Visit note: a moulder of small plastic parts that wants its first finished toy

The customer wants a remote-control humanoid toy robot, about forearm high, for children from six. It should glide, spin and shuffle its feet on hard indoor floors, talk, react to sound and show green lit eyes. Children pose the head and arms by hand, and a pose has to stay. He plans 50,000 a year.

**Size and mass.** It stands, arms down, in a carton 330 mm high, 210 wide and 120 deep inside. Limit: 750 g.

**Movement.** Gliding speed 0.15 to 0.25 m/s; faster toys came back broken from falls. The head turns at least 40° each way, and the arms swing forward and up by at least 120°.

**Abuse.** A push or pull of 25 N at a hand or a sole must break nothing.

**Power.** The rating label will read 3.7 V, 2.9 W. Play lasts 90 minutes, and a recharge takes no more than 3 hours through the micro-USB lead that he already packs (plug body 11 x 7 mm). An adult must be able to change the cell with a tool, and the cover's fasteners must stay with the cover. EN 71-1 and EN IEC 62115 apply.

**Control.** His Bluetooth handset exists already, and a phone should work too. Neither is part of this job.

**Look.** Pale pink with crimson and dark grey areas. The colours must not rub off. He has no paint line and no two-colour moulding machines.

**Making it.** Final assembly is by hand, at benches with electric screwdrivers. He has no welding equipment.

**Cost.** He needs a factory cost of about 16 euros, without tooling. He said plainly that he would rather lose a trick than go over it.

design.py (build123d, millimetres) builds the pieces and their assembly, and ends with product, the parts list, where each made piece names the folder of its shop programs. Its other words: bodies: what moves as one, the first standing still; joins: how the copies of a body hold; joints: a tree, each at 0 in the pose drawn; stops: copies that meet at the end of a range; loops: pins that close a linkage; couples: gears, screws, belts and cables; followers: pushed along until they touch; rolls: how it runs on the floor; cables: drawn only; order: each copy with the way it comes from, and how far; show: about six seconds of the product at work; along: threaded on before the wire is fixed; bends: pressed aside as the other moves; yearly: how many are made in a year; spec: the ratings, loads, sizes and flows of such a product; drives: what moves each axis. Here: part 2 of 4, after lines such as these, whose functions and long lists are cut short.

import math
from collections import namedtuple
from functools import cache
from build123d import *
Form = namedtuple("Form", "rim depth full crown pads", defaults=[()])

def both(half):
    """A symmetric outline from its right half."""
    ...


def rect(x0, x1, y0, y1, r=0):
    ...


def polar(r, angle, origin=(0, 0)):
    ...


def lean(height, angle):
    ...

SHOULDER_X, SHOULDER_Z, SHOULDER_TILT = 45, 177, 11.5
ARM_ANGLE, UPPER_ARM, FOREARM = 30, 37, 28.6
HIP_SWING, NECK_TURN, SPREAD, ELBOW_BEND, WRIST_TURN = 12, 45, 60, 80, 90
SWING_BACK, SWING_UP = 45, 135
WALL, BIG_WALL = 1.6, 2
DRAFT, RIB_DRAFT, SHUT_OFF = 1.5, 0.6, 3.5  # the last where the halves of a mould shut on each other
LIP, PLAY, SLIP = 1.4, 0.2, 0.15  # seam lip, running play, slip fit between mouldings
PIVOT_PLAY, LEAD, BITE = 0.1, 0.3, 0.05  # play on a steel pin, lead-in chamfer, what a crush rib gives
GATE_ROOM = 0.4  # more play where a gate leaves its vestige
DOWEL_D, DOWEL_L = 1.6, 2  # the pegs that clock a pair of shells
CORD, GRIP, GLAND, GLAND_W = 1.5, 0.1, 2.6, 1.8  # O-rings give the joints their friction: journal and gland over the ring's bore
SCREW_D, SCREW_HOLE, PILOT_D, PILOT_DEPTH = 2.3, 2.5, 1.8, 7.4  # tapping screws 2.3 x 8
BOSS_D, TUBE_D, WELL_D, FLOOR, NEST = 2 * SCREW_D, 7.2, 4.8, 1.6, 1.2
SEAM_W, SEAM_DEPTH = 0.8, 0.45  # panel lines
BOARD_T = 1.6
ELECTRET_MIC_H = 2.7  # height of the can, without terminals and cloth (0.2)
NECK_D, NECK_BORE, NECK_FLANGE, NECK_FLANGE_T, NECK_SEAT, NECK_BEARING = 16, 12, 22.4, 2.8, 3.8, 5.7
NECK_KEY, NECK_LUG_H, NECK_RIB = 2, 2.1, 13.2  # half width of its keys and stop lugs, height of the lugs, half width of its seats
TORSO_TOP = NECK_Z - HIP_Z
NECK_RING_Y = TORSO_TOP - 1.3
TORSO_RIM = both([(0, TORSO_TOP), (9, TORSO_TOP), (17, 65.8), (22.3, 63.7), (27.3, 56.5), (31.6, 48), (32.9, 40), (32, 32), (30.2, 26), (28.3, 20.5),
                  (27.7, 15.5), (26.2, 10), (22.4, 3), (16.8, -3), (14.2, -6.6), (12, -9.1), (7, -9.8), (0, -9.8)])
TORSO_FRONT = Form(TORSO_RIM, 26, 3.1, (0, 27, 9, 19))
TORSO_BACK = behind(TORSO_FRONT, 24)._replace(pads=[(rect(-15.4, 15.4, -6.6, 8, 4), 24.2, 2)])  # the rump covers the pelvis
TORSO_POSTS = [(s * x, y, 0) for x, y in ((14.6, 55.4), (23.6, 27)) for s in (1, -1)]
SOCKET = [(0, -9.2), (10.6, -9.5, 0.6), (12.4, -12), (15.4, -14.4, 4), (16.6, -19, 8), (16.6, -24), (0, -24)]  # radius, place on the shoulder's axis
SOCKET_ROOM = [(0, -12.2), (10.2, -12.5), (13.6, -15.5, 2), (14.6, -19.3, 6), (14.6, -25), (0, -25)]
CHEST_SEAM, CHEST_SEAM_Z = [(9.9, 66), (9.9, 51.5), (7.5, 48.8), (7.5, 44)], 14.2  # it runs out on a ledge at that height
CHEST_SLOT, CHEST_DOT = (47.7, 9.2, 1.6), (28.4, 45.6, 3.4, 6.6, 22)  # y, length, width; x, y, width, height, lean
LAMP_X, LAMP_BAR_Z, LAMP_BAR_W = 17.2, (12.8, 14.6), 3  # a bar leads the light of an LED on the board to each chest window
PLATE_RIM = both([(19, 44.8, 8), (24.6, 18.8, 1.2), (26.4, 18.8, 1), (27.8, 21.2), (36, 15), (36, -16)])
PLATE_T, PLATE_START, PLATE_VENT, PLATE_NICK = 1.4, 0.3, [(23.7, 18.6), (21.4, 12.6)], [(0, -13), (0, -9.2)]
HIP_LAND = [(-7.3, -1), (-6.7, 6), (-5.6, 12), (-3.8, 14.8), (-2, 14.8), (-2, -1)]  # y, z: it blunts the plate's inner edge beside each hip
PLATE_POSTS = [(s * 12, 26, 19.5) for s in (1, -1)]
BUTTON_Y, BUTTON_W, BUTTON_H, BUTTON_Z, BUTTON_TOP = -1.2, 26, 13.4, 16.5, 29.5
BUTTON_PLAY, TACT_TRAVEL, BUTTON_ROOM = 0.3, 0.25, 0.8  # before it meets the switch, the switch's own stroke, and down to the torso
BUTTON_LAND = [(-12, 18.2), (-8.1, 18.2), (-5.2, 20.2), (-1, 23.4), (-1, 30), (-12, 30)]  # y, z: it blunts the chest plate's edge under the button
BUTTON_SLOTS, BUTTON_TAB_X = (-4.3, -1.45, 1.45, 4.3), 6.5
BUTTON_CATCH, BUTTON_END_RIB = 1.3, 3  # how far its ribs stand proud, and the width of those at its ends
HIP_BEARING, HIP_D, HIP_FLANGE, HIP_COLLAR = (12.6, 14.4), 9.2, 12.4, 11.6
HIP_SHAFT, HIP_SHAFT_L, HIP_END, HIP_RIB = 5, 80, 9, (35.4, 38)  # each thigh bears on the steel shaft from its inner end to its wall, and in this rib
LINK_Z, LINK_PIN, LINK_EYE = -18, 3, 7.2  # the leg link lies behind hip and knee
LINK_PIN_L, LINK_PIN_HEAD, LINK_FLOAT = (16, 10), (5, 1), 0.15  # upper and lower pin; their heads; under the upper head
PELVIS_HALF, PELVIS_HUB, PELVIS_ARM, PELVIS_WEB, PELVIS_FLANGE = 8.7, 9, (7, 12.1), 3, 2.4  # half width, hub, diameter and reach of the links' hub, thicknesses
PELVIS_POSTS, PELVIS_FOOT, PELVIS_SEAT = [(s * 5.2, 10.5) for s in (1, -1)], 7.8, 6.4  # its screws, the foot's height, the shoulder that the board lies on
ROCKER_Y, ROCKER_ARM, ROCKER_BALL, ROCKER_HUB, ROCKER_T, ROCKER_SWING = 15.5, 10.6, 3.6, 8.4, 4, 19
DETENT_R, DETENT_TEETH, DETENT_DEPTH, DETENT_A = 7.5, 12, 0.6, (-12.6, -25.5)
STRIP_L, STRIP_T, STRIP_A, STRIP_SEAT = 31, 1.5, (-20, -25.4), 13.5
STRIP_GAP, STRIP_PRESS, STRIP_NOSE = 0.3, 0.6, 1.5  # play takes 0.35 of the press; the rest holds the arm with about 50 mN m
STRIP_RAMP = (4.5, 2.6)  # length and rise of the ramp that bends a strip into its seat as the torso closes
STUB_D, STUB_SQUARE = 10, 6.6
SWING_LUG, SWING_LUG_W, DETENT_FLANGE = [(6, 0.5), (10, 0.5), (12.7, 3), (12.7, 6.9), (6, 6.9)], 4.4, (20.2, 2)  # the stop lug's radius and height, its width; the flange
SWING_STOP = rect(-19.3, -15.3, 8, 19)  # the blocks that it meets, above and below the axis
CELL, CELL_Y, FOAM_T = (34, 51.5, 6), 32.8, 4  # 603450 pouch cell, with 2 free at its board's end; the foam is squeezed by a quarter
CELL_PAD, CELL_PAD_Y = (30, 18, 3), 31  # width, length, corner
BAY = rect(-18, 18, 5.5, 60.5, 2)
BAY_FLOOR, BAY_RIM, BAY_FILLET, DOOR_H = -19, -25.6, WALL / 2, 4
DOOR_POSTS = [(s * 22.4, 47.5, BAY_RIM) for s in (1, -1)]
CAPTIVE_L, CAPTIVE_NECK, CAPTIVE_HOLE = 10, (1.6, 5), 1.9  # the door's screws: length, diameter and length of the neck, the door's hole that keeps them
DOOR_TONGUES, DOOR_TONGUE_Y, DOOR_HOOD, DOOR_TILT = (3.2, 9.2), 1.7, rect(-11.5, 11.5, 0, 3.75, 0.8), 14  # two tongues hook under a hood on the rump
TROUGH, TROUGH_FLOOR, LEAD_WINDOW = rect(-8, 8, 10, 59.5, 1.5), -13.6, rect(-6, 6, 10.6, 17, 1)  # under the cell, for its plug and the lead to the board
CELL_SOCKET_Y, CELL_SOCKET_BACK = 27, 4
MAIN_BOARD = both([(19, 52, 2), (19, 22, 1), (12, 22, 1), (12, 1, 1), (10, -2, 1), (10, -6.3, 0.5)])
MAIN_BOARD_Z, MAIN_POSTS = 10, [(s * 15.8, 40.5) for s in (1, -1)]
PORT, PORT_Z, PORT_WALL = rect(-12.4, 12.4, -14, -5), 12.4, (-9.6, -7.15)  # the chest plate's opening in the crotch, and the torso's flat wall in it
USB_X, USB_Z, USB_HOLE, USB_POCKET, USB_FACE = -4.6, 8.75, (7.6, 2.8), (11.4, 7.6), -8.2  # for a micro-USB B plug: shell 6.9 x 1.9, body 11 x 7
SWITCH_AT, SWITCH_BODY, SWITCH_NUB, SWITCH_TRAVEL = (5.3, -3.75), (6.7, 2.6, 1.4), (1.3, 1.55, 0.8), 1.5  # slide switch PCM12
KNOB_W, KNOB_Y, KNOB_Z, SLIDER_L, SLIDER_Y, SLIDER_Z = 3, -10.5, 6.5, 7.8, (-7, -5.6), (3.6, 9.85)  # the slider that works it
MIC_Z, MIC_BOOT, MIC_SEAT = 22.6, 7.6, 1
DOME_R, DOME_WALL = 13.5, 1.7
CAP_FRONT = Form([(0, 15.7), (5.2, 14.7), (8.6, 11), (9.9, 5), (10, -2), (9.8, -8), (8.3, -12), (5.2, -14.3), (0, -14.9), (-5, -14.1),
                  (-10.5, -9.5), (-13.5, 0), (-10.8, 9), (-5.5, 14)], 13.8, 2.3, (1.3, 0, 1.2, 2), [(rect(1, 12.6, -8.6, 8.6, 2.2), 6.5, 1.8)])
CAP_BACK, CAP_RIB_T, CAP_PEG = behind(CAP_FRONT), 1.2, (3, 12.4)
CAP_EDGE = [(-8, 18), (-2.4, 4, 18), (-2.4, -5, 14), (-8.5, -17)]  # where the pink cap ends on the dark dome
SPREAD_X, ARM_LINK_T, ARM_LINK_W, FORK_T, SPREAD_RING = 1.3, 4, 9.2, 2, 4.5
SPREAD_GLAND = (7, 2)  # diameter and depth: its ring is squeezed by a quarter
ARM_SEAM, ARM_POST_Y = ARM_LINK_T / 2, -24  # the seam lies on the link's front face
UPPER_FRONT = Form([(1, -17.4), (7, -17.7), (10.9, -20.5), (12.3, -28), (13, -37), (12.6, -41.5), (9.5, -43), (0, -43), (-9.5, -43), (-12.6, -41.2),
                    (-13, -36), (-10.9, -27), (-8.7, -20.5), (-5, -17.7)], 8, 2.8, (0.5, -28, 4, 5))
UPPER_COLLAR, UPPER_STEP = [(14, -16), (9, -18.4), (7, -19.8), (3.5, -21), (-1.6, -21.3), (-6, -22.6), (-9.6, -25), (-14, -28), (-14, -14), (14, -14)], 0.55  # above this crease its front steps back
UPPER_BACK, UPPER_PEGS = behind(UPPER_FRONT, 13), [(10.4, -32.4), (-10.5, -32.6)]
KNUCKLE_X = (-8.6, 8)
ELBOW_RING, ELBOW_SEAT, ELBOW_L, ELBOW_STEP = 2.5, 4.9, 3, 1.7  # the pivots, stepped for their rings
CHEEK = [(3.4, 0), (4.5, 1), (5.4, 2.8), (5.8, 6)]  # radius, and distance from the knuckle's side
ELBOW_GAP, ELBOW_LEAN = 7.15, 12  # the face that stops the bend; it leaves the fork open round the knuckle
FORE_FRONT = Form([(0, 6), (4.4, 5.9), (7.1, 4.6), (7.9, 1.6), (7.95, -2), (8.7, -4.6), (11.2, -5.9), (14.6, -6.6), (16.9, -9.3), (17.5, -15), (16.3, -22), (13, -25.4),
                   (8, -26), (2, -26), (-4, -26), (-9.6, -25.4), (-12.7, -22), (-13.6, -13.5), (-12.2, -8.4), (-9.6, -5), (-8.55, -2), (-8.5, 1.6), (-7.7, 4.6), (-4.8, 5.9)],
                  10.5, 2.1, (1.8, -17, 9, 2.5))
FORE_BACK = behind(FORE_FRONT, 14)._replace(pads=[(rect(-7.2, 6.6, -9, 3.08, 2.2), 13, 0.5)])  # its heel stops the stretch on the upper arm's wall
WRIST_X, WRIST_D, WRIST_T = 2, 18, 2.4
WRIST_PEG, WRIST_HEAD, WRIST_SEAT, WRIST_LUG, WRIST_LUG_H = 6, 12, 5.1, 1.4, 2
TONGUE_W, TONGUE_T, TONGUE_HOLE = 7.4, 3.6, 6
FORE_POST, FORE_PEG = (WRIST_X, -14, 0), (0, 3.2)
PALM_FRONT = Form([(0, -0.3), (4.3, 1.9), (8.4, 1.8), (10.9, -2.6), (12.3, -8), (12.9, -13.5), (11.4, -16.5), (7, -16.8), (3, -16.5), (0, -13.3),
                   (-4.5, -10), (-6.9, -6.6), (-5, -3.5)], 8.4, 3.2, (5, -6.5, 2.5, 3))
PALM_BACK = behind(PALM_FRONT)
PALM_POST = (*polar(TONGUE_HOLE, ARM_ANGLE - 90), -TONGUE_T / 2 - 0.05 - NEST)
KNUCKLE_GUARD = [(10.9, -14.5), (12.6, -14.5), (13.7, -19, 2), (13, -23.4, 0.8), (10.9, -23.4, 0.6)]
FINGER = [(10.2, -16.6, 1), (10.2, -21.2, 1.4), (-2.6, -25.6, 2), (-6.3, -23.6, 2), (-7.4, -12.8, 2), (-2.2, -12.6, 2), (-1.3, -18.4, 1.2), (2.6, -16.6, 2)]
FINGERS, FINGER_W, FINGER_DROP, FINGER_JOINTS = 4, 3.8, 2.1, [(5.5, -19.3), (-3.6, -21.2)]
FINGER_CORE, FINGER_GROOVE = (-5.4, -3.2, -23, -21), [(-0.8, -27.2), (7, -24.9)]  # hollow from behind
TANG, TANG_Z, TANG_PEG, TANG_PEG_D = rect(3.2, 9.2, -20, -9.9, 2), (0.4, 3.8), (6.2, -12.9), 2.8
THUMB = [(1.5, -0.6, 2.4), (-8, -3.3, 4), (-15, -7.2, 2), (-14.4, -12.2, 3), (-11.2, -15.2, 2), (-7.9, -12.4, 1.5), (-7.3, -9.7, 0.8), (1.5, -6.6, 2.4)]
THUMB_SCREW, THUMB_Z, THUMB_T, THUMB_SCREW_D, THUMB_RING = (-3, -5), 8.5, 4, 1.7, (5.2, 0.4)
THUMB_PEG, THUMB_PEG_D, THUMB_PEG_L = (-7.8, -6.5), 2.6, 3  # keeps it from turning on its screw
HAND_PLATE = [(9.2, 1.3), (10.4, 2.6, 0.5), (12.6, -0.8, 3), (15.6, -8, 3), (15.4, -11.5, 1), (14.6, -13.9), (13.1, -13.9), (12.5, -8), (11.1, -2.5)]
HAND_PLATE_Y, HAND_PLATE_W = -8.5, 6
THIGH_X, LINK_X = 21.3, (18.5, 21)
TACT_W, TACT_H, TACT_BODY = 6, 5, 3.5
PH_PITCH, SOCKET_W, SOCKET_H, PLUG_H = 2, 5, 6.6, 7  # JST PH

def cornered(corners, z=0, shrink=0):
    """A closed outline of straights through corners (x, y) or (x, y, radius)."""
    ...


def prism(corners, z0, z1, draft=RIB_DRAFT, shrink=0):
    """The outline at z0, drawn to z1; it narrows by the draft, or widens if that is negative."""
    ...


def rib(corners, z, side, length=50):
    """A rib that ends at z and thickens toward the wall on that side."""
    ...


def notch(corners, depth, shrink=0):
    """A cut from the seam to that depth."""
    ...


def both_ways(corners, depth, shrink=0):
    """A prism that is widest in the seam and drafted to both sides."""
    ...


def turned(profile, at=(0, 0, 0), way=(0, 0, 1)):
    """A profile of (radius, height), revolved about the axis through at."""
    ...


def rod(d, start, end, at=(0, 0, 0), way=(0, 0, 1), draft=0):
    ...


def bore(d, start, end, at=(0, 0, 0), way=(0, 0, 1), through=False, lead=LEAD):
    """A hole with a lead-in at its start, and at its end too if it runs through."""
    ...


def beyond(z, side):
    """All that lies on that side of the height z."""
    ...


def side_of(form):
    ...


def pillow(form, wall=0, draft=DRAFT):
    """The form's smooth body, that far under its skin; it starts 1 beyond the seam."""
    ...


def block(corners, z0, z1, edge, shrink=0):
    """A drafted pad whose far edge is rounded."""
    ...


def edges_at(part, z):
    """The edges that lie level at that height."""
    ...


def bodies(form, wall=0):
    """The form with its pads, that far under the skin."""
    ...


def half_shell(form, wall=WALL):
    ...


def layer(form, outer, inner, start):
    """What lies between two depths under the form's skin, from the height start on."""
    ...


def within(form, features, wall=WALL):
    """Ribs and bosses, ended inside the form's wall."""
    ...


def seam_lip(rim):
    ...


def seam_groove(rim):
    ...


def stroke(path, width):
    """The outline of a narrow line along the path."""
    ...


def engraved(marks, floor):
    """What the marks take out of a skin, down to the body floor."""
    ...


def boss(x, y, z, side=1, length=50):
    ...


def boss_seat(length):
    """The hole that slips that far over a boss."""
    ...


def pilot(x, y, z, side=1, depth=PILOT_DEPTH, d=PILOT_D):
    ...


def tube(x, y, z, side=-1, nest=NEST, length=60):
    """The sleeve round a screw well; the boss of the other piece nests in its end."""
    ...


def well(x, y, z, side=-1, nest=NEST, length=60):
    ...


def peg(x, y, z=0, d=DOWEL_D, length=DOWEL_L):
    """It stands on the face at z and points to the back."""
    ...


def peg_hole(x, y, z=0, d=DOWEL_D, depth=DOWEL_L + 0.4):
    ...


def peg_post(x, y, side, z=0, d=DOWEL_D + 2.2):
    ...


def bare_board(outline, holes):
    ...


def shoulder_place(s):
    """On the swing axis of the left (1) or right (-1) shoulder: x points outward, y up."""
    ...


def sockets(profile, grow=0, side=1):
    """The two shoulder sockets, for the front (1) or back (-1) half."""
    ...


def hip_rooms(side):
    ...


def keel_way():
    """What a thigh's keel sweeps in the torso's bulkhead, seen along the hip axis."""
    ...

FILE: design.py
def torso_openings(side):
    """The half bearings for neck, shoulders and hips, with the ways of their stop lugs."""
    inner, outer = HIP_BEARING
    cuts = [rod(NECK_D + GRIP + PLAY, TORSO_TOP - 8, TORSO_TOP, way=(0, 1, 0)), rod(NECK_D + GLAND, NECK_RING_Y - GLAND_W / 2, TORSO_TOP + 2, way=(0, 1, 0))]
    for s in (1, -1):
        way = (s, 0, 0)
        cuts += [turned([(0, HIP_END - 0.3), (HIP_FLANGE / 2 + PLAY, HIP_END - 0.3), (HIP_FLANGE / 2 + PLAY, inner - 0.1), (HIP_D / 2 + 0.1, inner - 0.1), (HIP_D / 2 + 0.1, outer + 1), (0, outer + 1)], way=way),
                 Plane.ZY * prism(keel_way(), -s * (inner - 1), -s * (outer + 1), 0),
                 shoulder_place(s) * rod(STUB_D + PLAY, SOCKET_ROOM[0][1] - 1, -8, way=(1, 0, 0))]
    seat, apex = TORSO_TOP - NECK_BEARING, (NECK_KEY + 0.03) / math.cos(math.radians(NECK_TURN))
    stop = Plane.XZ * prism([(0, side * apex), *(polar(20, side * angle, (0, side * apex)) for angle in (NECK_TURN, 180 - NECK_TURN))], 2 - seat, -5 - seat, 0)
    neck_way = rod(NECK_FLANGE + 2 * PLAY, seat - 1, seat + 3, way=(0, 1, 0)) & both_ways(rect(-14, 14, seat - 2, seat + NECK_LUG_H + PLAY), 14)
    return cuts + [neck_way.cut(stop)]


def strip_seats(side):
    """Blocks for the ends of the detent strips, and the slots in them; behind the seam a ramp leads into each slot."""
    near, (run, rise) = -DETENT_R - STRIP_GAP + 0.05, STRIP_RAMP
    far, a0, a1 = near - STRIP_T - 0.1, STRIP_A[1] - 0.1, STRIP_A[0] + 0.1
    blocks = [(rect(a0 - 1.3, a1 + 1.3, far - 1.4, near + 1.3, 0.8), STRIP_SEAT)] + [(rect(a0 + 0.4, a1 - 0.4, far - rise - 0.6, far - 0.3), STRIP_SEAT - run)] * (side < 0)
    ramp = [(near, STRIP_SEAT - run - 0.5), (far - rise, STRIP_SEAT - run - 0.5), (far - rise, STRIP_SEAT - run)] if side < 0 else [(far - 2 * LEAD, STRIP_SEAT - LEAD)]
    slot = [(far, STRIP_SEAT + LEAD), (far, STRIP_L / 2 + PLAY), (near, STRIP_L / 2 + PLAY), (near, STRIP_SEAT + LEAD), (near + 2 * LEAD, STRIP_SEAT - LEAD), *ramp]
    return ([shoulder_place(s) * rib(block, s * side * z, s * side) for s in (1, -1) for block, z in blocks],
            [shoulder_place(s) * (Plane.YZ * prism([(y, s * side * z) for y, z in slot], a0, a1, 0)) for s in (1, -1)])


def torso_half(form):
    side = side_of(form)
    with BuildPart() as half:
        add(bodies(form))
        add(sockets(SOCKET, side=side))
        add(beyond(0, -side), mode=Mode.SUBTRACT)
        add(bodies(form, BIG_WALL), mode=Mode.SUBTRACT)
        add(sockets(SOCKET_ROOM, side=side), mode=Mode.SUBTRACT)
    return half.part


def torso_ribs(side):
    return [rib(rect(-NECK_RIB, NECK_RIB, TORSO_TOP - NECK_BEARING, TORSO_TOP + 2), 0, side),
            *(rib(rect(s * HIP_BEARING[0], s * (HIP_BEARING[1] + 0.5), -14, 13), 0, side) for s in (1, -1)),
            *strip_seats(side)[0]]


def swing_stops(up):
    """The blocks above (1) or below (-1) each shoulder's axis."""
    return [shoulder_place(s) * rib([(a, up * y) for a, y, _ in SWING_STOP], s * (SWING_LUG_W / 2 + 0.02), s) for s in (1, -1)]


def link_rooms():
    """In the torso's back: room for the links' upper eyes, and slots that bear their pins."""
    r, end, (inner, outer) = (LINK_PIN + PIVOT_PLAY) / 2, LINK_Z - LINK_PIN / 2 - PLAY, HIP_BEARING
    slots = [Plane.ZY * prism([(0, -r - 0.2), (end, -r, r - 0.05), (end, r, r - 0.05), (0, r + 0.2)], -s * (inner - 1), -s * (outer + 1), 0) for s in (1, -1)]
    return slots + [prism(rect(s * (outer + PLAY), s * 30, -20, LINK_EYE / 2 + 0.25), -8, BAY_RIM + 1) for s in (1, -1)]


def port_wall():
    return prism(rect(PORT[0][0], PORT[1][0], PORT_WALL[0], PORT_WALL[1] + 0.4), 0, PORT_Z - PLAY, shrink=0.1)


def port_room():
    """Behind that wall, for the board's edge with socket and switch."""
    return prism(rect(-11.2, 11.2, PORT_WALL[1], 0), -0.01, PORT_Z - 0.1)


def port_slots():
    """Middle, width and end of the slots for the USB plug and the slider's knob, and the end of the tongue that shuts each from behind."""
    return [(USB_X, USB_HOLE[0], USB_Z + USB_HOLE[1] / 2, USB_Z - USB_HOLE[1] / 2), (SWITCH_AT[0], KNOB_W + SWITCH_TRAVEL + 0.04, KNOB_Z + (KNOB_W + PLAY) / 2, KNOB_Z - (KNOB_W + PLAY) / 2)]


def port_taper(x, wide, end, y0, y1, z0, z1, shrink=0):
    """A slot of the port, or the tongue in it; its sides lean as a shut-off must."""
    half = lambda z: wide / 2 + lean(end - z, SHUT_OFF)
    return Solid.make_loft([cornered(rect(x - half(z), x + half(z), y0 + lean(z - z0, RIB_DRAFT), y1 - lean(z - z0, RIB_DRAFT)), z, shrink) for z in (z0, z1)], ruled=True)


def port_notches():
    return [port_taper(x, wide, end, -12, -5.9, -1, end) for x, wide, end, _ in port_slots()]


def usb_pocket():
    wide, high = USB_POCKET
    return prism(rect(USB_X - wide / 2, USB_X + wide / 2, -14, USB_FACE), USB_Z - high / 2, 20, -RIB_DRAFT)


def button_outline():
    return rect(-BUTTON_W / 2, BUTTON_W / 2, BUTTON_Y - BUTTON_H / 2, BUTTON_Y + BUTTON_H / 2, BUTTON_H / 2 - 0.4)


def button_hole():
    return prism(button_outline(), BUTTON_Z - 3, 35, -RIB_DRAFT, -PLAY)


def button_tabs(room=0):
    """Two ribs on top of the button, of which one carries the gate, and one at each end; they bear against the chest plate."""
    top, end = BUTTON_Y + BUTTON_H / 2, BUTTON_W / 2
    upper = [rect(s * BUTTON_TAB_X - 1, s * BUTTON_TAB_X + 1, top - 1.2, top + BUTTON_CATCH + room) for s in (1, -1)]
    return upper + [rect(s * (end - 1.2), s * (end + BUTTON_CATCH), BUTTON_Y - BUTTON_END_RIB / 2, BUTTON_Y + BUTTON_END_RIB / 2) for s in (1, -1)]


def button_window():
    """The torso's opening for the button, which runs out at the bottom."""
    outline = [(x, y - 10 * (k < 2), r) for k, (x, y, r) in enumerate(button_outline())]
    return [prism(shape, BUTTON_Z - BUTTON_ROOM, 35, -SHUT_OFF, -PLAY) for shape in (outline, *button_tabs(GATE_ROOM))]


def chest_marks():
    return [prism(stroke([(s * px, py) for px, py in CHEST_SEAM], SEAM_W), CHEST_SEAM_Z, 30, -RIB_DRAFT, 0.02) for s in (1, -1)]


def chest_dot(s, start, grow=0):
    """The oval of a chest window, from that height forward."""
    x, y, wide, high, angle = CHEST_DOT
    sections = [Wire.make_ellipse(wide / 2 + grow + lean(18 - z, RIB_DRAFT), high / 2 + grow + lean(18 - z, RIB_DRAFT), Plane.XY.offset(z)) for z in (start, 30)]
    return Pos(s * x, y) * Rot(0, 0, s * angle) * Solid.make_loft(sections, ruled=True)


@cache
def make_left_chest_window():
    """A charge lamp: one facet turns the LED's light into the bar, the other turns it forward."""
    (x, y, wide, _, _), (low, high) = CHEST_DOT, LAMP_BAR_Z
    thick = high - low
    bar = [(LAMP_X - thick / 2 - 0.3, low), (x, low), (x, high), (LAMP_X + thick / 2 - 0.3, high)]
    with BuildPart() as window:
        add([chest_dot(1, low) & skin for skin in (pillow(TORSO_FRONT), sockets(SOCKET)[0])])
        add(Plane.XZ * prism(bar, -y - LAMP_BAR_W / 2, -y + LAMP_BAR_W / 2, 0))
        add(Plane.XZ * prism([(x, low - 0.1), (x + wide, low - 0.1), (x + wide, low + wide - 0.1)], -y - 5, -y + 5, 0), mode=Mode.SUBTRACT)
    return window.part


def microphone_slot():
    y, long, wide = CHEST_SLOT
    return prism(rect(-long / 2, long / 2, y - wide / 2, y + wide / 2, 0.7), MIC_Z + MIC_SEAT, 30, -RIB_DRAFT)


def pelvis_boss(x, y):
    """The board lies on its shoulder, and its spigot passes the board into the pelvis."""
    top = MAIN_BOARD_Z + BOARD_T
    return [boss(x, y, MAIN_BOARD_Z - NEST, 1, NEST + BOARD_T + 1), rod(PELVIS_SEAT, 0, 30, (x, y, top), draft=-RIB_DRAFT)]


def boss_cores(grow=0):
    """They hollow those bosses from the front, under the chest plate."""
    return [rod(3.2 + 2 * grow, MAIN_BOARD_Z - NEST + PILOT_DEPTH + 1.4 - grow, 30, (x, y, 0), draft=-RIB_DRAFT) for x, y in PELVIS_POSTS]


def make_torso_front():
    board_top, (dot_x, dot_y, *_) = MAIN_BOARD_Z + BOARD_T, CHEST_DOT
    r = MIC_BOOT / 2 - 0.1
    cup = turned([(r - 1.4, 3), (r + 2.4, 3), (r + 1.2, -ELECTRET_MIC_H), (r, -ELECTRET_MIC_H), (r, 0), (r - 1.4, 0)], (0, CHEST_SLOT[0], MIC_Z))
    lamp_seats = [rib(rect(s * (dot_x - 5), s * dot_x, dot_y - 1.2, dot_y + 1.2), LAMP_BAR_Z[1], 1) for s in (1, -1)]
    with BuildPart() as shell:
        add(torso_half(TORSO_FRONT))
        add(within(TORSO_FRONT, [*torso_ribs(1), *swing_stops(-1), cup, *lamp_seats, *(boss(*post) for post in TORSO_POSTS), *(boss(x, y, board_top) for x, y in MAIN_POSTS),
                                 *(solid for post in PELVIS_POSTS for solid in pelvis_boss(*post)), *(tube(x, y, z - FLOOR, 1, 0) for x, y, z in PLATE_POSTS)], BIG_WALL))
        add([port_wall(), *(stop & socket for up in (1, -1) for stop, socket in zip(swing_stops(up), sockets(SOCKET_ROOM, 0.8)))])
        add(seam_groove(TORSO_RIM) & lip_span(0.3), mode=Mode.SUBTRACT)
        add(hip_rooms(1), mode=Mode.SUBTRACT)
        add([*torso_openings(1), *strip_seats(1)[1], port_room(), *port_notches(), usb_pocket()], mode=Mode.SUBTRACT)
        add(button_window(), mode=Mode.SUBTRACT)
        add([*(pilot(*post) for post in TORSO_POSTS), *(pilot(x, y, board_top) for x, y in MAIN_POSTS), *(pilot(x, y, MAIN_BOARD_Z - NEST) for x, y in PELVIS_POSTS),
             *(well(x, y, z - FLOOR, 1, 0) for x, y, z in PLATE_POSTS)], mode=Mode.SUBTRACT)
        add([microphone_slot(), *boss_cores(), *(chest_dot(s, -1, 0.05) for s in (1, -1))], mode=Mode.SUBTRACT)
        add(engraved(chest_marks(), pillow(TORSO_FRONT, SEAM_DEPTH)), mode=Mode.SUBTRACT)
    return shell.part


def lip_span(grow=0):
    """The flanks, where the torso's seam has a lip."""
    return prism(rect(-40, 40, 21.5, 33), -2, 3, 0, -grow)


def bay_walls(wall=0):
    return prism(BAY, BAY_RIM + wall, -10, -1, wall - WALL)


def pocket(corners, floor, mouth, shrink):
    """A drafted pocket in the torso's back, rounded at its floor."""
    solid = prism(corners, floor, mouth, -RIB_DRAFT, shrink)
    return solid.fillet(BAY_FILLET, edges_at(solid, floor))


def bay_pocket(grow=0):
    return pocket(BAY, BAY_FLOOR + grow, -40, 0.07 - grow)


def trough(grow=0):
    return pocket(TROUGH, TROUGH_FLOOR + grow, BAY_FLOOR - 0.5, -grow)


def trough_walls():
    """With the cove in which they stand on the bay's floor."""
    under_floor = BAY_FLOOR + WALL
    with BuildPart() as walls:
        add([trough(WALL), prism(TROUGH, under_floor, under_floor - 0.5, 0, -WALL - 2 * BAY_FILLET)])
        fillet(walls.faces().filter_by(Plane.XY).sort_by(Axis.Z)[-2].inner_wires()[0].edges(), BAY_FILLET)
    return walls.part


def tongue_face():
    """Where the door's tongues bear on the hood."""
    return BAY_RIM - DOOR_H / 2


def tongue_pockets():
    """They open into the torso, so the core forms them."""
    inner, outer = DOOR_TONGUES
    return [prism(rect(s * (inner - PLAY), s * (outer + PLAY), DOOR_TONGUE_Y - PLAY, BAY[0][1] - WALL - 0.1), tongue_face() - 0.05, BAY_FLOOR, -RIB_DRAFT) for s in (1, -1)]


def cell_socket_place():
    """Its z runs up the trough."""
    return Pos(0, CELL_SOCKET_Y, TROUGH_FLOOR - SOCKET_W / 2) * Rot(-90, 0, 0)


def door_pilot(x, y, z):
    """Room for the screw's thread to hang free, then the pilot."""
    free = CAPTIVE_NECK[1] - FLOOR
    return [bore(SCREW_HOLE, 0, free, (x, y, z), lead=0.2), pilot(x, y, z + free, depth=CAPTIVE_L - CAPTIVE_NECK[1] + 0.6)]


def make_torso_back():
    under_floor, grip = BAY_FLOOR + WALL, ph_length(3) / 2 - BITE
    bay_ties = [rib(rect(s * (BAY[1][0] + 0.5), s * (BAY[1][0] + 4.5), 12, 52), under_floor, -1) for s in (1, -1)]
    hood_root = prism(rect(DOOR_HOOD[0][0] + 0.3, DOOR_HOOD[1][0] - 0.3, 2, BAY[0][1] - 0.5), TORSO_BACK.depth + 1, BAY_RIM)
    tongues = [port_taper(x, wide, end, PORT_WALL[0], PORT_WALL[1] + 0.15, -0.5, tip, 0.1) for x, wide, end, tip in port_slots()]
    clip = lambda s, y: Solid.make_loft([cornered(rect(s * x, s * (TROUGH[1][0] + 0.5), y - 0.7 + lean(up, 1), y + 0.7 - lean(up, 1)), TROUGH_FLOOR + 0.5 - up)
                                         for x, up in ((grip, 0), (grip, 3), (grip + 0.8, 4.5))], ruled=True)
    end = lambda s, y: prism(rect(s * (grip - 0.75), s * (TROUGH[1][0] + 0.5), y - 0.7, y + 0.7), TROUGH_FLOOR + 0.5, TROUGH_FLOOR - 4)
    ends = (CELL_SOCKET_Y - CELL_SOCKET_BACK - 0.7 + BITE, CELL_SOCKET_Y + SOCKET_H + 0.7 - BITE)
    clips = [solid for s in (1, -1) for solid in (clip(s, CELL_SOCKET_Y - 1), clip(s, CELL_SOCKET_Y + 3.5), *(end(s, y) for y in ends))]  # they grip the socket of the cell's lead all round
    with BuildPart() as shell:
        add(torso_half(TORSO_BACK))
        add([bay_walls().cut(*(beyond(under_floor, 1) & body for body in bodies(TORSO_BACK, BIG_WALL / 2))), *(rod(BOSS_D + 1.4, 0, CAPTIVE_L + 0.4, post, draft=RIB_DRAFT) for post in DOOR_POSTS)])
        add(prism(BAY, under_floor, -8, -RIB_DRAFT, 0.3), mode=Mode.SUBTRACT)
        add(within(TORSO_BACK, [*torso_ribs(-1), *(tube(*post) for post in TORSO_POSTS), *bay_ties], BIG_WALL))
        add([*(seam_lip(TORSO_RIM) & lip_span()).solids(), *tongues, trough_walls(), block(DOOR_HOOD, TORSO_BACK.depth + 1, BAY_RIM - DOOR_H, 0.5), hood_root])
        add(hip_rooms(-1), mode=Mode.SUBTRACT)
        add(link_rooms(), mode=Mode.SUBTRACT)
        add([*torso_openings(-1), *strip_seats(-1)[1], bay_pocket(), trough(), prism(LEAD_WINDOW, TROUGH_FLOOR - 1, TROUGH_FLOOR + WALL + 1, 0), usb_pocket(), *tongue_pockets()], mode=Mode.SUBTRACT)
        add([*(well(*post) for post in TORSO_POSTS), *(hole for post in DOOR_POSTS for hole in door_pilot(*post))], mode=Mode.SUBTRACT)
        add(clips)
    return shell.part


def plate_outline():
    return prism(PLATE_RIM, 0, 35, RIB_DRAFT, -0.25)


def plate_openings():
    lands = [Plane.YZ * prism(HIP_LAND, s * (HIP_BEARING[1] - 1.5), s * (HIP_BEARING[1] + 0.5), 0) for s in (1, -1)]
    return [*hip_rooms(1), notch(PORT, PORT_Z), rod(HIP_COLLAR + 0.6, -20, 20, way=(1, 0, 0)), *lands]


def make_chest_plate():
    vents = [prism(stroke([(s * x, y) for x, y in PLATE_VENT], 1.3), 10, 30, -RIB_DRAFT, 0.1) for s in (1, -1)]
    with BuildPart() as plate:
        add(layer(TORSO_FRONT, -0.1 - PLATE_T, -0.1, PLATE_START))
        add(plate_outline(), mode=Mode.INTERSECT)
        add(within(TORSO_FRONT, [boss(*post) for post in PLATE_POSTS], -PLATE_T))
        add([*plate_openings(), button_hole(), Plane.YZ * prism(BUTTON_LAND, -BUTTON_W, BUTTON_W, 0)], mode=Mode.SUBTRACT)
        add([pilot(*post, depth=6.9) for post in PLATE_POSTS], mode=Mode.SUBTRACT)
        add(engraved([*vents, prism(stroke(PLATE_NICK, SEAM_W), 10, 30, -RIB_DRAFT)], pillow(TORSO_FRONT, 0.35 - PLATE_T)), mode=Mode.SUBTRACT)
    return plate.part


def button_form():
    outline = cornered(button_outline())
    return Form([tuple(outline @ (k / 28))[:2] for k in range(28)], BUTTON_TOP - BUTTON_Z, 4, (0, BUTTON_Y + 1.5, 6, 1.2))


def make_belly_button():
    """About its rim, which lies at BUTTON_Z."""
    form = button_form()
    slots = [prism(rect(x - 0.4, x + 0.4, -9, -4.2), 5, 15, -RIB_DRAFT) for x in BUTTON_SLOTS]
    with BuildPart() as button:
        add(half_shell(form))
        add([prism(tab, 0, BUTTON_TOP - BUTTON_Z) & Pos(0, 0, -BUTTON_Z) * pillow(TORSO_FRONT, -0.07) for tab in button_tabs()])
        add(pillow(form, WALL + 0.1), mode=Mode.SUBTRACT)
        add(within(form, [rod(3, MAIN_BOARD_Z + BOARD_T + TACT_H + BUTTON_PLAY - BUTTON_Z, 15, (0, BUTTON_Y, 0), draft=-RIB_DRAFT)]))  # presses the switch
        add(engraved(slots, pillow(form, 0.4)), mode=Mode.SUBTRACT)
    return button.part


def door_outline():
    x, y, _ = DOOR_POSTS[0]
    (_, low, _), (side, high, _) = BAY[0], BAY[2]
    return both([(side + WALL, high + WALL, 3.6), (side + WALL, y + 9, 3), (x + 4, y + 3.5, 3.6), (x + 4, y - 3.5, 3.6), (side + WALL, y - 9, 3), (side + WALL, low - WALL, 3.6)])


def make_battery_door():
    (inner, outer), top = DOOR_TONGUES, BAY[2][1]
    tongue = [(DOOR_TONGUE_Y, tongue_face() + 0.5), (DOOR_TONGUE_Y + 0.5, tongue_face()), (BAY[0][1] - 0.5, tongue_face()), (BAY[0][1] - 0.5, BAY_RIM), (DOOR_TONGUE_Y, BAY_RIM)]
    with BuildPart() as door:
        add(block(door_outline(), BAY_RIM, BAY_RIM - DOOR_H, 1.5))
        add(prism(BAY, BAY_RIM, BAY_RIM - DOOR_H + WALL, DRAFT), mode=Mode.SUBTRACT)
        add([prism(rect(-10, 10, top - 0.25, top - 1.25), BAY_RIM + 1.2, BAY_RIM - 1, -1), prism(rect(-10.1, 10.1, top + 0.5, top - 1.35), BAY_RIM, BAY_RIM - DOOR_H + 1, -1)])  # a lip locates it in the bay
        add([Plane.YZ * prism(tongue, s * inner, s * outer, 0) for s in (1, -1)])
        add([solid for post in DOOR_POSTS for solid in (rod(WELL_D, FLOOR, DOOR_H + 1, post, (0, 0, -1), -RIB_DRAFT), rod(CAPTIVE_HOLE, -1, FLOOR + 1, post, (0, 0, -1)))], mode=Mode.SUBTRACT)
    return door.part

def make_power_slider():
    """About the middle of its travel; the flange covers the slot, and its notch takes the switch's nub."""
    (low, high), half = SLIDER_Y, KNOB_W / 2
    with BuildPart() as slider:
        add(Plane.XZ * prism(rect(-SLIDER_L / 2, SLIDER_L / 2, *SLIDER_Z, 0.5), -high, -low, 0))
        add(Plane.XZ * block(rect(-half, half, KNOB_Z - half, KNOB_Z + half, 0.5), -low - 0.5, -KNOB_Y, 0.4, -0.01))
        add(Plane.XZ * prism(both([(SWITCH_NUB[0] / 2 + 0.05, MAIN_BOARD_Z - SWITCH_BODY[2]), (SWITCH_NUB[0] / 2 + 0.05, SLIDER_Z[1] - LEAD), (SWITCH_NUB[0] / 2 + 0.05 + 2 * LEAD, SLIDER_Z[1] + LEAD)]), -high - 1, 1 - low, 0), mode=Mode.SUBTRACT)
    return slider.part


def rocker_top():
    return ROCKER_Y + (ROCKER_T + PLAY) / 2


def rocker_pilot():
    return Plane.XZ * pilot(0, 0, -rocker_top(), depth=7.8)


def pelvis_nests():
    r, hole, back = BOSS_D / 2, SCREW_HOLE / 2, -NEST - FLOOR
    return [turned([(0, 0.1), (r + 0.25, 0.1), (r + 0.1, -NEST), (hole, -NEST), (hole, back), (0, back)], (x, y, MAIN_BOARD_Z)) for x, y in PELVIS_POSTS]


def pin_seat(d, floor, mouth, straight=2.4):
    """The profile of a seat that is straight near its floor and drafted from there to its lead-in."""
    wide = d / 2 + lean(mouth - floor - straight, 0.7)
    return [(d / 2, floor), (d / 2, floor + straight), (wide, mouth - LEAD), (wide + LEAD + 0.1, mouth + 0.1), (0, mouth + 0.1)]


def make_pelvis():
    """It carries the hip shaft, the links' upper pins and the rocker, so that both legs go into the torso as one unit."""
    across, r, (arm_d, arm_x), under = (1, 0, 0), BOSS_D / 2, PELVIS_ARM, ROCKER_Y - (ROCKER_T + PLAY) / 2
    back, foot_y, pin_end = MAIN_BOARD_Z - NEST - FLOOR, PELVIS_POSTS[0][1], LINK_X[1] + LINK_FLOAT - LINK_PIN_L[0]
    spool = lambda d, half: [(0, -half), (d / 2 - lean(half, RIB_DRAFT), -half), (d / 2, 0), (d / 2 - lean(half, RIB_DRAFT), half), (0, half)]
    web = [(LINK_Z, -arm_d / 2 + 0.4), (0, -PELVIS_HUB / 2 + 0.4), (back - 0.8, -3), (back - 0.8, foot_y - PELVIS_FOOT / 2 - 1), (back + 1, foot_y - PELVIS_FOOT / 2 + 0.5), (back + 1, under - 0.5), (-2.5, under - 0.5), (LINK_Z, arm_d / 2 - 0.4)]
    plates = [(web, PELVIS_WEB / 2), (rect(LINK_Z, 0, -PELVIS_FLANGE / 2, PELVIS_FLANGE / 2), PELVIS_HALF - 0.2),
              (rect(back, MAIN_BOARD_Z, foot_y - PELVIS_FOOT / 2, foot_y + PELVIS_FOOT / 2, 0.5), PELVIS_HALF),
              ([(0, -3), (0, -PELVIS_HUB / 2 + 0.2), (2.6, SLIDER_Y[1] + 0.1), (back - 0.8, SLIDER_Y[1] + 0.1), (back - 0.8, -3.4)], PELVIS_HALF - 0.1)]  # the last one backs the power slider
    with BuildPart() as pelvis:
        add([turned(spool(PELVIS_HUB, PELVIS_HALF), way=across), turned(spool(arm_d, arm_x), (0, 0, LINK_Z), across)])
        add([Plane.ZY * both_ways(outline, half) for outline, half in plates])
        add(turned([(0, 3), (r, 3), (r, under - 1.5), (r + 0.5, under - 1), (r + 0.5, under + 0.05), (r, under + 0.05), (r, rocker_top() - LEAD), (r - LEAD, rocker_top()), (0, rocker_top())], way=(0, 1, 0)))  # the rocker's post
        for s in (1, -1):
            add(turned([(0, 0), *pin_seat(HIP_SHAFT + 0.04, 0, PELVIS_HALF)], way=(s, 0, 0)), mode=Mode.SUBTRACT)
            add(turned([(0, 0), (0.95, 0), (1.05, pin_end), *pin_seat(LINK_PIN - 0.05, pin_end, arm_x)], (0, 0, LINK_Z), (s, 0, 0)), mode=Mode.SUBTRACT)
        add([rocker_pilot(), *pelvis_nests()], mode=Mode.SUBTRACT)
    return pelvis.part


def make_rocker():
    """A beam along x with a ball at each end; it turns about z."""
    half = ROCKER_T / 2
    beam = [(ROCKER_ARM, 1.1), (0, ROCKER_HUB / 2 - 0.5), (-ROCKER_ARM, 1.1), (-ROCKER_ARM, -1.1), (0, 0.5 - ROCKER_HUB / 2), (ROCKER_ARM, -1.1)]
    with BuildPart() as rocker:
        add([rod(ROCKER_HUB, -half, half), prism(beam, -1.4, 1.4, 0)])
        with Locations((ROCKER_ARM, 0), (-ROCKER_ARM, 0)):
            Sphere(ROCKER_BALL / 2 + 0.05, rotation=(0, 90, 0))
        add(bore(BOSS_D + SLIP, -half, half, through=True), mode=Mode.SUBTRACT)
    return rocker.part


def detent_section(z, shrink):
    step, edges = 360 / DETENT_TEETH, []
    for k in range(DETENT_TEETH):
        spot = lambda angle, depth=0: (*polar(DETENT_R - shrink - depth, (k + angle) * step), z)
        edges += [Edge.make_three_point_arc(spot(-0.32), spot(0, DETENT_DEPTH), spot(0.32)), Edge.make_three_point_arc(spot(0.32), spot(0.5), spot(0.68))]
    return Wire(edges)


def swing_lug():
    return Rot(0, 0, SWING_BACK) * (Plane.XZ * prism(SWING_LUG, -SWING_LUG_W / 2, SWING_LUG_W / 2, 0))


def make_detent_wheel():
    """Along z from the face that bears on the torso; its lug swings behind the seam, between two blocks of the torso's front."""
    length = DETENT_A[0] - DETENT_A[1]
    seat = rect(-STUB_SQUARE / 2, STUB_SQUARE / 2, -STUB_SQUARE / 2, STUB_SQUARE / 2, 0.8)
    drafted = Rot(0, 0, SWING_BACK) * prism(rect(0, SWING_LUG[2][0], -SWING_LUG_W / 2, SWING_LUG_W / 2), 0, length)
    with BuildPart() as wheel:
        add(Solid.make_loft([detent_section(1, -0.1), detent_section(length, 0.04)], ruled=True))
        add([rod(DETENT_FLANGE[0], 0, DETENT_FLANGE[1]), swing_lug() & drafted])
        add(rod(STUB_SQUARE - 0.8, 0, 2.9 + GATE_ROOM), mode=Mode.SUBTRACT)  # for the gate on the stub's end
        add([prism(seat, -1, 3, 0, -0.05), rod(SCREW_HOLE, 2, 6), rod(2 * (DETENT_R - 2.2), 3 + FLOOR, length + 1, draft=-1)], mode=Mode.SUBTRACT)
    return wheel.part


def make_detent_strip():
    """Lies along x, its nose toward +y; drawn straight, so the nose reaches into the wheel by its preload."""
    nose = STRIP_GAP + DETENT_DEPTH + STRIP_PRESS
    with BuildPart() as strip:
        with BuildSketch():
            with BuildLine():
                Polyline((-STRIP_NOSE, 0), (-STRIP_L / 2, 0), (-STRIP_L / 2, -STRIP_T), (STRIP_L / 2, -STRIP_T), (STRIP_L / 2, 0), (STRIP_NOSE, 0))
                ThreePointArc((STRIP_NOSE, 0), (0, nose), (-STRIP_NOSE, 0))
            make_face()
        extrude(amount=(STRIP_A[0] - STRIP_A[1]) / 2, both=True)
        ends = strip.faces().sort_by(Axis.X)
        chamfer(ends[0].edges() + ends[-1].edges(), 0.4)
    return strip.part


def main_board_holes():
    return [(x, y, SCREW_HOLE) for x, y in MAIN_POSTS] + [(x, y, BOSS_D + PLAY) for x, y in PELVIS_POSTS]


def make_main_board():
    return bare_board(MAIN_BOARD, main_board_holes())


def make_cell_pad():
    with BuildPart() as pad:
        with BuildSketch():
            RectangleRounded(*CELL_PAD)
        extrude(amount=FOAM_T)
    return pad.part


# ======== Arms

def under_cap():
    """What the shoulder cap covers of the dome."""
    return Rot(0, 0, ARM_ANGLE - SHOULDER_TILT) * prism([*CAP_EDGE, (30, -17), (30, 18)], -20, 20, 0, -0.15)


def fork_hole():
    return rod(boss_seat(ARM_LINK_T / 2 + FORK_T - cap_post()[2]), -6, 40, (*polar(SPREAD_X, ARM_ANGLE - SHOULDER_TILT), 0))


def make_shoulder_joint():
    """The dark dome, with its stub along -x and a fork for the arm link. Its face lies at the tip of the socket's cone, whose draft leaves the end play."""
    face, end, pivot = SOCKET[0][1], DETENT_A[0], Vector(polar(SPREAD_X, ARM_ANGLE - SHOULDER_TILT))
    square = rect(-STUB_SQUARE / 2, STUB_SQUARE / 2, -STUB_SQUARE / 2, STUB_SQUARE / 2, 0.8)
    prong = [(face + 1, pivot.Y - 5.2), (pivot.X + 5, pivot.Y - 5, 4.7), (pivot.X + 5, pivot.Y + 5, 4.7), (face + 1, pivot.Y + 5.2)]
    with BuildPart() as joint:
        with Locations(Rot(0, 90, 0)):
            Sphere(DOME_R)
        add(Plane.YZ * beyond(face, -1), mode=Mode.SUBTRACT)
        add((Rot(0, 90, 0) * Solid.make_sphere(DOME_R - DOME_WALL)).cut(Plane.YZ * beyond(face + DOME_WALL, -1)), mode=Mode.SUBTRACT)
        add(under_cap(), mode=Mode.SUBTRACT)
        for s in (1, -1):
            thick = Plane.YZ * prism(rect(-8, 8, s * (ARM_LINK_T / 2 + 0.03), s * (ARM_LINK_T / 2 + FORK_T + 0.1)), face + 1, 8)
            add(prism(prong, 0, s * 6, 0) & thick)
        add([rod(STUB_D, face + 0.5, end, way=(1, 0, 0), draft=RIB_DRAFT), Plane.YZ * prism(square, end + 0.5, end - 2.9, 0)])
        add([fork_hole(), Plane.YZ * pilot(0, 0, end - 2.9, depth=7)], mode=Mode.SUBTRACT)
    return joint.part


def cap_openings(side):
    half = ARM_LINK_W / 2 + 0.03
    far = [(Rot(0, 0, SPREAD) * Pos(half, y)).position for y in (-20, 0)]
    slot = [(SPREAD_X - half, 0), (SPREAD_X - half, -20), (SPREAD_X + 14, -22), *((SPREAD_X + p.X, p.Y) for p in far)]
    clear = Rot(0, 0, SHOULDER_TILT - ARM_ANGLE) * notch(rect(-30, SOCKET[0][1] + 0.3, -20, 20), side * 20)
    return [notch([*CAP_EDGE, (-30, -17), (-30, 18)], side * 16, -0.03), prism(slot, -ARM_LINK_T / 2 - PLAY, ARM_LINK_T / 2 + PLAY, 0), clear]


def cap_post():
    return SPREAD_X, 0, -ARM_LINK_T / 2 - FORK_T - 0.15 - NEST


def cap_ribs(side):
    """They tie the pivot to the wall that stops the spread, clear of the fork."""
    z, half = side * (0.4 - cap_post()[2] - NEST), CAP_RIB_T / 2
    return [rib(rect(SPREAD_X - half, SPREAD_X + half, -17, 17), z, side), rib(rect(SPREAD_X, 14, -half, half), z + side * 0.2, side)]


def cap_stops(side):
    """Blocks that widen the wall where the link meets it, at each end of the spread."""
    half = ARM_LINK_W / 2
    return [Pos(SPREAD_X, 0) * Rot(0, 0, angle) * rib(rect(s * (half - 0.5), s * (half + 2.4), -18, -start), 0, side) for s, angle, start in ((-1, 0, 9.6), (1, SPREAD, 6.2))]


@cache
def make_left_cap_front():
    with BuildPart() as cap:
        add(half_shell(CAP_FRONT))
        add(within(CAP_FRONT, cap_stops(1)))
        add(cap_openings(1), mode=Mode.SUBTRACT)
        add(within(CAP_FRONT, [boss(*cap_post()), *cap_ribs(1), peg_post(*CAP_PEG, 1), peg(*CAP_PEG)]))  # the pivot that the arm spreads on
        add(pilot(*cap_post()), mode=Mode.SUBTRACT)
    return cap.part


@cache
def make_left_cap_back():
    with BuildPart() as cap:
        add(half_shell(CAP_BACK))
        add(within(CAP_BACK, cap_stops(-1)))
        add(cap_openings(-1), mode=Mode.SUBTRACT)
        add(within(CAP_BACK, [tube(*cap_post()), *cap_ribs(-1), peg_post(*CAP_PEG, -1)]))
        add([well(*cap_post()), peg_hole(*CAP_PEG)], mode=Mode.SUBTRACT)
    return cap.part


def make_arm_link():
    """About the spread axis."""
    half, top = ARM_LINK_W / 2, UPPER_FRONT.rim[0][1]
    outline = both([(half, half, half - 0.1), (half, top + 2.2), (half + 1.2, top + 0.6), (half + 1.2, top + 0.1), (half - 0.6, top + 0.1), (half - 0.6, ARM_POST_Y - 4, 2)])
    seat = BOSS_D + 2 * lean(-cap_post()[2], RIB_DRAFT) + PLAY
    with BuildPart() as link:
        add(prism(outline, -ARM_LINK_T / 2, ARM_LINK_T / 2, 0))
        add([rod(seat, -3, 3), rod(SPREAD_GLAND[0], ARM_LINK_T / 2 - SPREAD_GLAND[1], 3), rod(boss_seat(-upper_post()[2]), -3, 3, (0, ARM_POST_Y, 0))], mode=Mode.SUBTRACT)
    return link.part


def upper_openings(side):
    """The fork for the forearm's knuckle: its gap, its round cheeks and the pivots' seats."""
    x0, x1 = KNUCKLE_X[0] - PLAY, KNUCKLE_X[1] + PLAY
    elbow, across = Pos(0, -UPPER_ARM), (1, 0, 0)
    gap = Solid.make_loft([cornered(rect(x0 - lean(z, RIB_DRAFT), x1 + lean(z, RIB_DRAFT), -12, ELBOW_GAP + lean(z, ELBOW_LEAN) if side > 0 else 2.5 + lean(z, DRAFT)), side * z) for z in (0, 16)], ruled=True)
    spool = turned([(0, -17), (CHEEK[-1][0], -17), *((r, x0 - a) for r, a in CHEEK[::-1]), *((r, x1 + a) for r, a in CHEEK), (CHEEK[-1][0], 17), (0, 17)], way=across)
    round_off = Plane.ZY * prism([(-side, -12), (side * 16, -12), (side * 16, 3.6 + lean(16, 18) if side > 0 else -1.2), (-side, 3.3 if side > 0 else -1.4)], -16, 16, 0)
    r = ELBOW_SEAT / 2
    mouth = [(-0.5, r + LEAD), (0, r + LEAD), (1.2, r - 0.4), (1.2, 0.4 - r), (0, -r - LEAD), (-0.5, -r - LEAD)]  # leads the friction rings in
    seats = rod(ELBOW_SEAT, x0 - ELBOW_L, x1 + ELBOW_L, way=across).fuse(Plane.ZY * prism([(side * z, y) for z, y in mouth], ELBOW_L - x0, -x1 - ELBOW_L, 0))
    cuts = [elbow * gap, elbow * round_off.cut(spool), elbow * seats]
    return cuts + [notch(rect(SPREAD_X - ARM_LINK_W / 2 + 0.5, SPREAD_X + ARM_LINK_W / 2 - 0.5, -21, -15), -ARM_LINK_T - 0.1)] * (side < 0)


def upper_post():
    return SPREAD_X, ARM_POST_Y, -ARM_LINK_T - 0.05 - NEST


def upper_cheeks(side):
    """Above the fork's gap, the back's cheeks step away from the knuckle."""
    steps = [(0.1, ELBOW_GAP)] if side > 0 else [(0.1, 2.4), (0.35, 6.6)]
    return [rib(rect(x + s * off, x + s * 8, -UPPER_ARM - 8, -UPPER_ARM + top), 0, side) for x, s in zip(KNUCKLE_X, (-1, 1)) for off, top in steps]


@cache
def make_left_upper_arm_front():
    with BuildPart() as shell:
        add(half_shell(UPPER_FRONT))
        add(within(UPPER_FRONT, [boss(*upper_post()), *upper_cheeks(1), rib(rect(-15, 15, ELBOW_GAP - 0.5 - UPPER_ARM, ELBOW_GAP + 2.4 - UPPER_ARM), 0, 1)]))
        add([*upper_openings(1), pilot(*upper_post())], mode=Mode.SUBTRACT)
        add(engraved([prism(UPPER_COLLAR, 1.2, 12, -RIB_DRAFT)], pillow(UPPER_FRONT, UPPER_STEP)), mode=Mode.SUBTRACT)
        add([peg(*at) for at in UPPER_PEGS])
    return shell.part


@cache
def make_left_upper_arm_back():
    with BuildPart() as shell:
        add(half_shell(UPPER_BACK))
        add(within(UPPER_BACK, [tube(*upper_post()), *upper_cheeks(-1)]))
        add([*upper_openings(-1), well(*upper_post()), *(peg_hole(*at) for at in UPPER_PEGS)], mode=Mode.SUBTRACT)
    return shell.part


def forearm_openings():
    end, seat = WRIST_T + PLAY - FOREARM, WRIST_T + PLAY - FOREARM + WRIST_SEAT
    gland, bore = (WRIST_PEG + GLAND) / 2, (WRIST_PEG + GRIP + PLAY) / 2
    return [turned([(0, end - 1), (gland, end - 1), (gland, end + GLAND_W), (bore, end + GLAND_W), (bore, seat + 1), (0, seat + 1)], (WRIST_X, 0, 0), (0, 1, 0)),
            rod(WRIST_HEAD + 0.4, seat - WRIST_LUG_H - 0.1, seat + 0.5, (WRIST_X, 0, 0), (0, 1, 0)).cut(beyond(WRIST_LUG + 0.02, 1))]


def forearm_half(form, post):
    side, end = side_of(form), WRIST_T + PLAY - FOREARM
    x0, x1 = KNUCKLE_X[0] - ELBOW_L, KNUCKLE_X[1] + ELBOW_L
    tip, r = (ELBOW_RING + GRIP) / 2, (ELBOW_SEAT - PLAY) / 2
    with BuildPart() as half:
        add(bodies(form))
        add(turned([(0, x0), (tip, x0), (tip, x0 + ELBOW_STEP), (r, x0 + ELBOW_STEP), (r, x1 - ELBOW_STEP), (tip, x1 - ELBOW_STEP), (tip, x1), (0, x1)], way=(1, 0, 0)))
        add(rod(WRIST_HEAD + 1, end - 1, end + 4, (WRIST_X, 0, 0), (0, 1, 0)) & prism(rect(WRIST_X - 8, WRIST_X + 8, end + 0.15, end + 2.6), -side * 0.5, side * 8))  # covers the wrist's ring
        add([beyond(0, -side), *bodies(form, WALL)], mode=Mode.SUBTRACT)
        add(within(form, [post, peg_post(*FORE_PEG, side), rib(rect(WRIST_X - 8, WRIST_X + 8, end - 2, end + WRIST_SEAT), 0, side)]))
        add(forearm_openings(), mode=Mode.SUBTRACT)
    return half.part


@cache
def make_left_forearm_front():
    with BuildPart() as shell:
        add(forearm_half(FORE_FRONT, boss(*FORE_POST)))
        add(peg(*FORE_PEG))
        add(pilot(*FORE_POST), mode=Mode.SUBTRACT)
    return shell.part


@cache
def make_left_forearm_back():
    with BuildPart() as shell:
        add(forearm_half(FORE_BACK, tube(*FORE_POST)))
        add([well(*FORE_POST), peg_hole(*FORE_PEG)], mode=Mode.SUBTRACT)
    return shell.part


def wrist_core():
    return rod(WRIST_PEG / 2, WALL, 25, way=(0, 1, 0), draft=-RIB_DRAFT)


def make_wrist():
    """The dark band, with a headed peg up into the forearm and a tongue down into the palm."""
    neck, up = WRIST_T + PLAY + WRIST_SEAT + 0.1, (0, 1, 0)
    with BuildPart() as wrist:
        add(turned([(0, -1), (WRIST_D / 2 - 0.8, -1), (WRIST_D / 2, WRIST_T + 1), (0, WRIST_T + 1)], way=up) & both_ways(rect(-12, 12, 0, WRIST_T), 10))
        add(rod(WRIST_PEG + GRIP, 1, neck + 1, way=up))
        add(rod(WRIST_HEAD, neck - 1, neck + 3, way=up) & both_ways(rect(-8, 8, neck, neck + WALL), 7))
        add(prism(rect(-WRIST_LUG, WRIST_LUG, neck - WRIST_LUG_H, neck + 0.5), -1.5, 0.25 - WRIST_HEAD / 2, 0))  # the stop lug
        add(prism([(-TONGUE_W / 2, 1), (-TONGUE_W / 2, -TONGUE_HOLE - 3.6, 3), (TONGUE_W / 2, -TONGUE_HOLE - 3.6, 3), (TONGUE_W / 2, 1)], -TONGUE_T / 2, TONGUE_T / 2, 0))
        add([rod(boss_seat(TONGUE_T / 2 - PALM_POST[2]), -3, 3, (0, -TONGUE_HOLE, 0)), wrist_core()], mode=Mode.SUBTRACT)
    return wrist.part


def hand_plate_tab(grow=0):
    """The neck that passes the palm's wall and the head behind it."""
    place = Pos(12.35, HAND_PLATE_Y) * Rot(0, 0, 10)
    return [place * prism(shape, -1.8 - grow, 1.8 + grow, 0, -grow) for shape in (rect(-2.6, 0.8, -2.4, 2.4), rect(-3.1, -1.95, -3.4, 3.4))]


def palm_openings(side):
    cuts = [Rot(0, 0, ARM_ANGLE) * prism(rect(-TONGUE_W / 2, TONGUE_W / 2, -6, 2), -TONGUE_T / 2 - 0.05, TONGUE_T / 2 + 0.05, 0, -0.08), *hand_plate_tab(0.04)]
    return cuts + [notch(TANG, TANG_Z[1] + 0.1, -0.12)] * (side > 0)


def knuckle_guard(side):
    return prism(KNUCKLE_GUARD, 0, side * 5, DRAFT)


@cache
def make_left_palm_front():
    shoulder = TANG_Z[1] + 0.1
    with BuildPart() as shell:
        add(half_shell(PALM_FRONT))
        add([knuckle_guard(1), rod(5.4, PLAY, THUMB_Z, (*THUMB_SCREW, 0), draft=RIB_DRAFT), rod(THUMB_PEG_D + 2.1, PLAY + 0.1, THUMB_Z, (*THUMB_PEG, 0), draft=RIB_DRAFT)])
        add(palm_openings(1), mode=Mode.SUBTRACT)
        add(within(PALM_FRONT, [boss(*PALM_POST), peg_post(*TANG_PEG, 1, shoulder, TANG_PEG_D + 2)]))
        add(peg(*TANG_PEG, shoulder, TANG_PEG_D, shoulder + DOWEL_L))  # it passes the fingers' tang into the palm's back, and clocks that
        add([pilot(*PALM_POST), pilot(*THUMB_SCREW, THUMB_Z, -1, 5.5, 1.35), peg_hole(*THUMB_PEG, THUMB_Z, THUMB_PEG_D, 2 * THUMB_PEG_L)], mode=Mode.SUBTRACT)
    return shell.part


@cache
def make_left_palm_back():
    shoulder = TANG_Z[0] - 0.05
    with BuildPart() as shell:
        add(half_shell(PALM_BACK))
        add([knuckle_guard(-1), *within(PALM_BACK, [tube(*PALM_POST), peg_post(*TANG_PEG, -1, shoulder, TANG_PEG_D + 2.6)])])
        add([*palm_openings(-1), well(*PALM_POST), peg_hole(*TANG_PEG, shoulder, TANG_PEG_D, 2 * DOWEL_L)], mode=Mode.SUBTRACT)
    return shell.part


def finger_face(k, front=False, shrink=0):
    """The back or front face of the k-th finger from the front; those behind the first grow a little, and lean for draft."""
    place = Pos(0, 0.15 * (front and k > 0) - k * FINGER_DROP, (FINGERS / 2 - 1 - k + front) * FINGER_W)
    return place * cornered(FINGER, 0, 0.5 - 0.35 * k + 0.06 * front + shrink)


@cache
def make_left_fingers():
    top, (x0, x1, y0, y1) = FINGERS / 2 * FINGER_W, FINGER_CORE
    with BuildPart() as fingers:
        add([Solid.make_loft([finger_face(k), finger_face(k, True)], ruled=True) for k in range(FINGERS)])
        add(prism(TANG, *TANG_Z, 0))
        for k in range(FINGERS):
            add(prism(rect(x0, x1, y0 - k * FINGER_DROP, y1, 0.6), top - k * FINGER_W - 2.4, -top - 1, -RIB_DRAFT, -0.1 * k), mode=Mode.SUBTRACT)
        add(prism(stroke(FINGER_GROOVE, 1.5), -FINGER_W / 2, -top - 1, -RIB_DRAFT), mode=Mode.SUBTRACT)
        add([rod(3.6, top - 1, top + 0.8, (x, y, 0)) for x, y in FINGER_JOINTS])
        add([bore(TANG_PEG_D + PIVOT_PLAY, *TANG_Z, (*TANG_PEG, 0), through=True, lead=0.2), *(rod(1.6, top - 1, top + 1, (x, y, 0)) for x, y in FINGER_JOINTS)], mode=Mode.SUBTRACT)
    return fingers.part


@cache
def make_left_thumb():
    with BuildPart() as thumb:
        add(block(THUMB, 0, THUMB_T, 0.7))
        with Locations((-8.3, -6.6, THUMB_T - 0.3)):
            Sphere(0.9)
        add([rod(THUMB_RING[0], THUMB_T - 1, THUMB_T + THUMB_RING[1], (*THUMB_SCREW, 0)), peg(*THUMB_PEG, 0, THUMB_PEG_D, THUMB_PEG_L)])
        with Locations((*THUMB_SCREW, THUMB_T + THUMB_RING[1])):
            CounterBoreHole(THUMB_SCREW_D / 2 + 0.1, 1.8, THUMB_T + THUMB_RING[1] - FLOOR)
        add(prism(stroke([(-14.6, -6.8), (-10.6, -12.4), (-7.2, -10.6)], 0.5), THUMB_T - 0.4, THUMB_T + 1, 0), mode=Mode.SUBTRACT)  # the joint of its tip
    return thumb.part


def make_hand_plate():
    with BuildPart() as plate:
        add(both_ways(HAND_PLATE, HAND_PLATE_W))
        add(hand_plate_tab())
    return plate.part
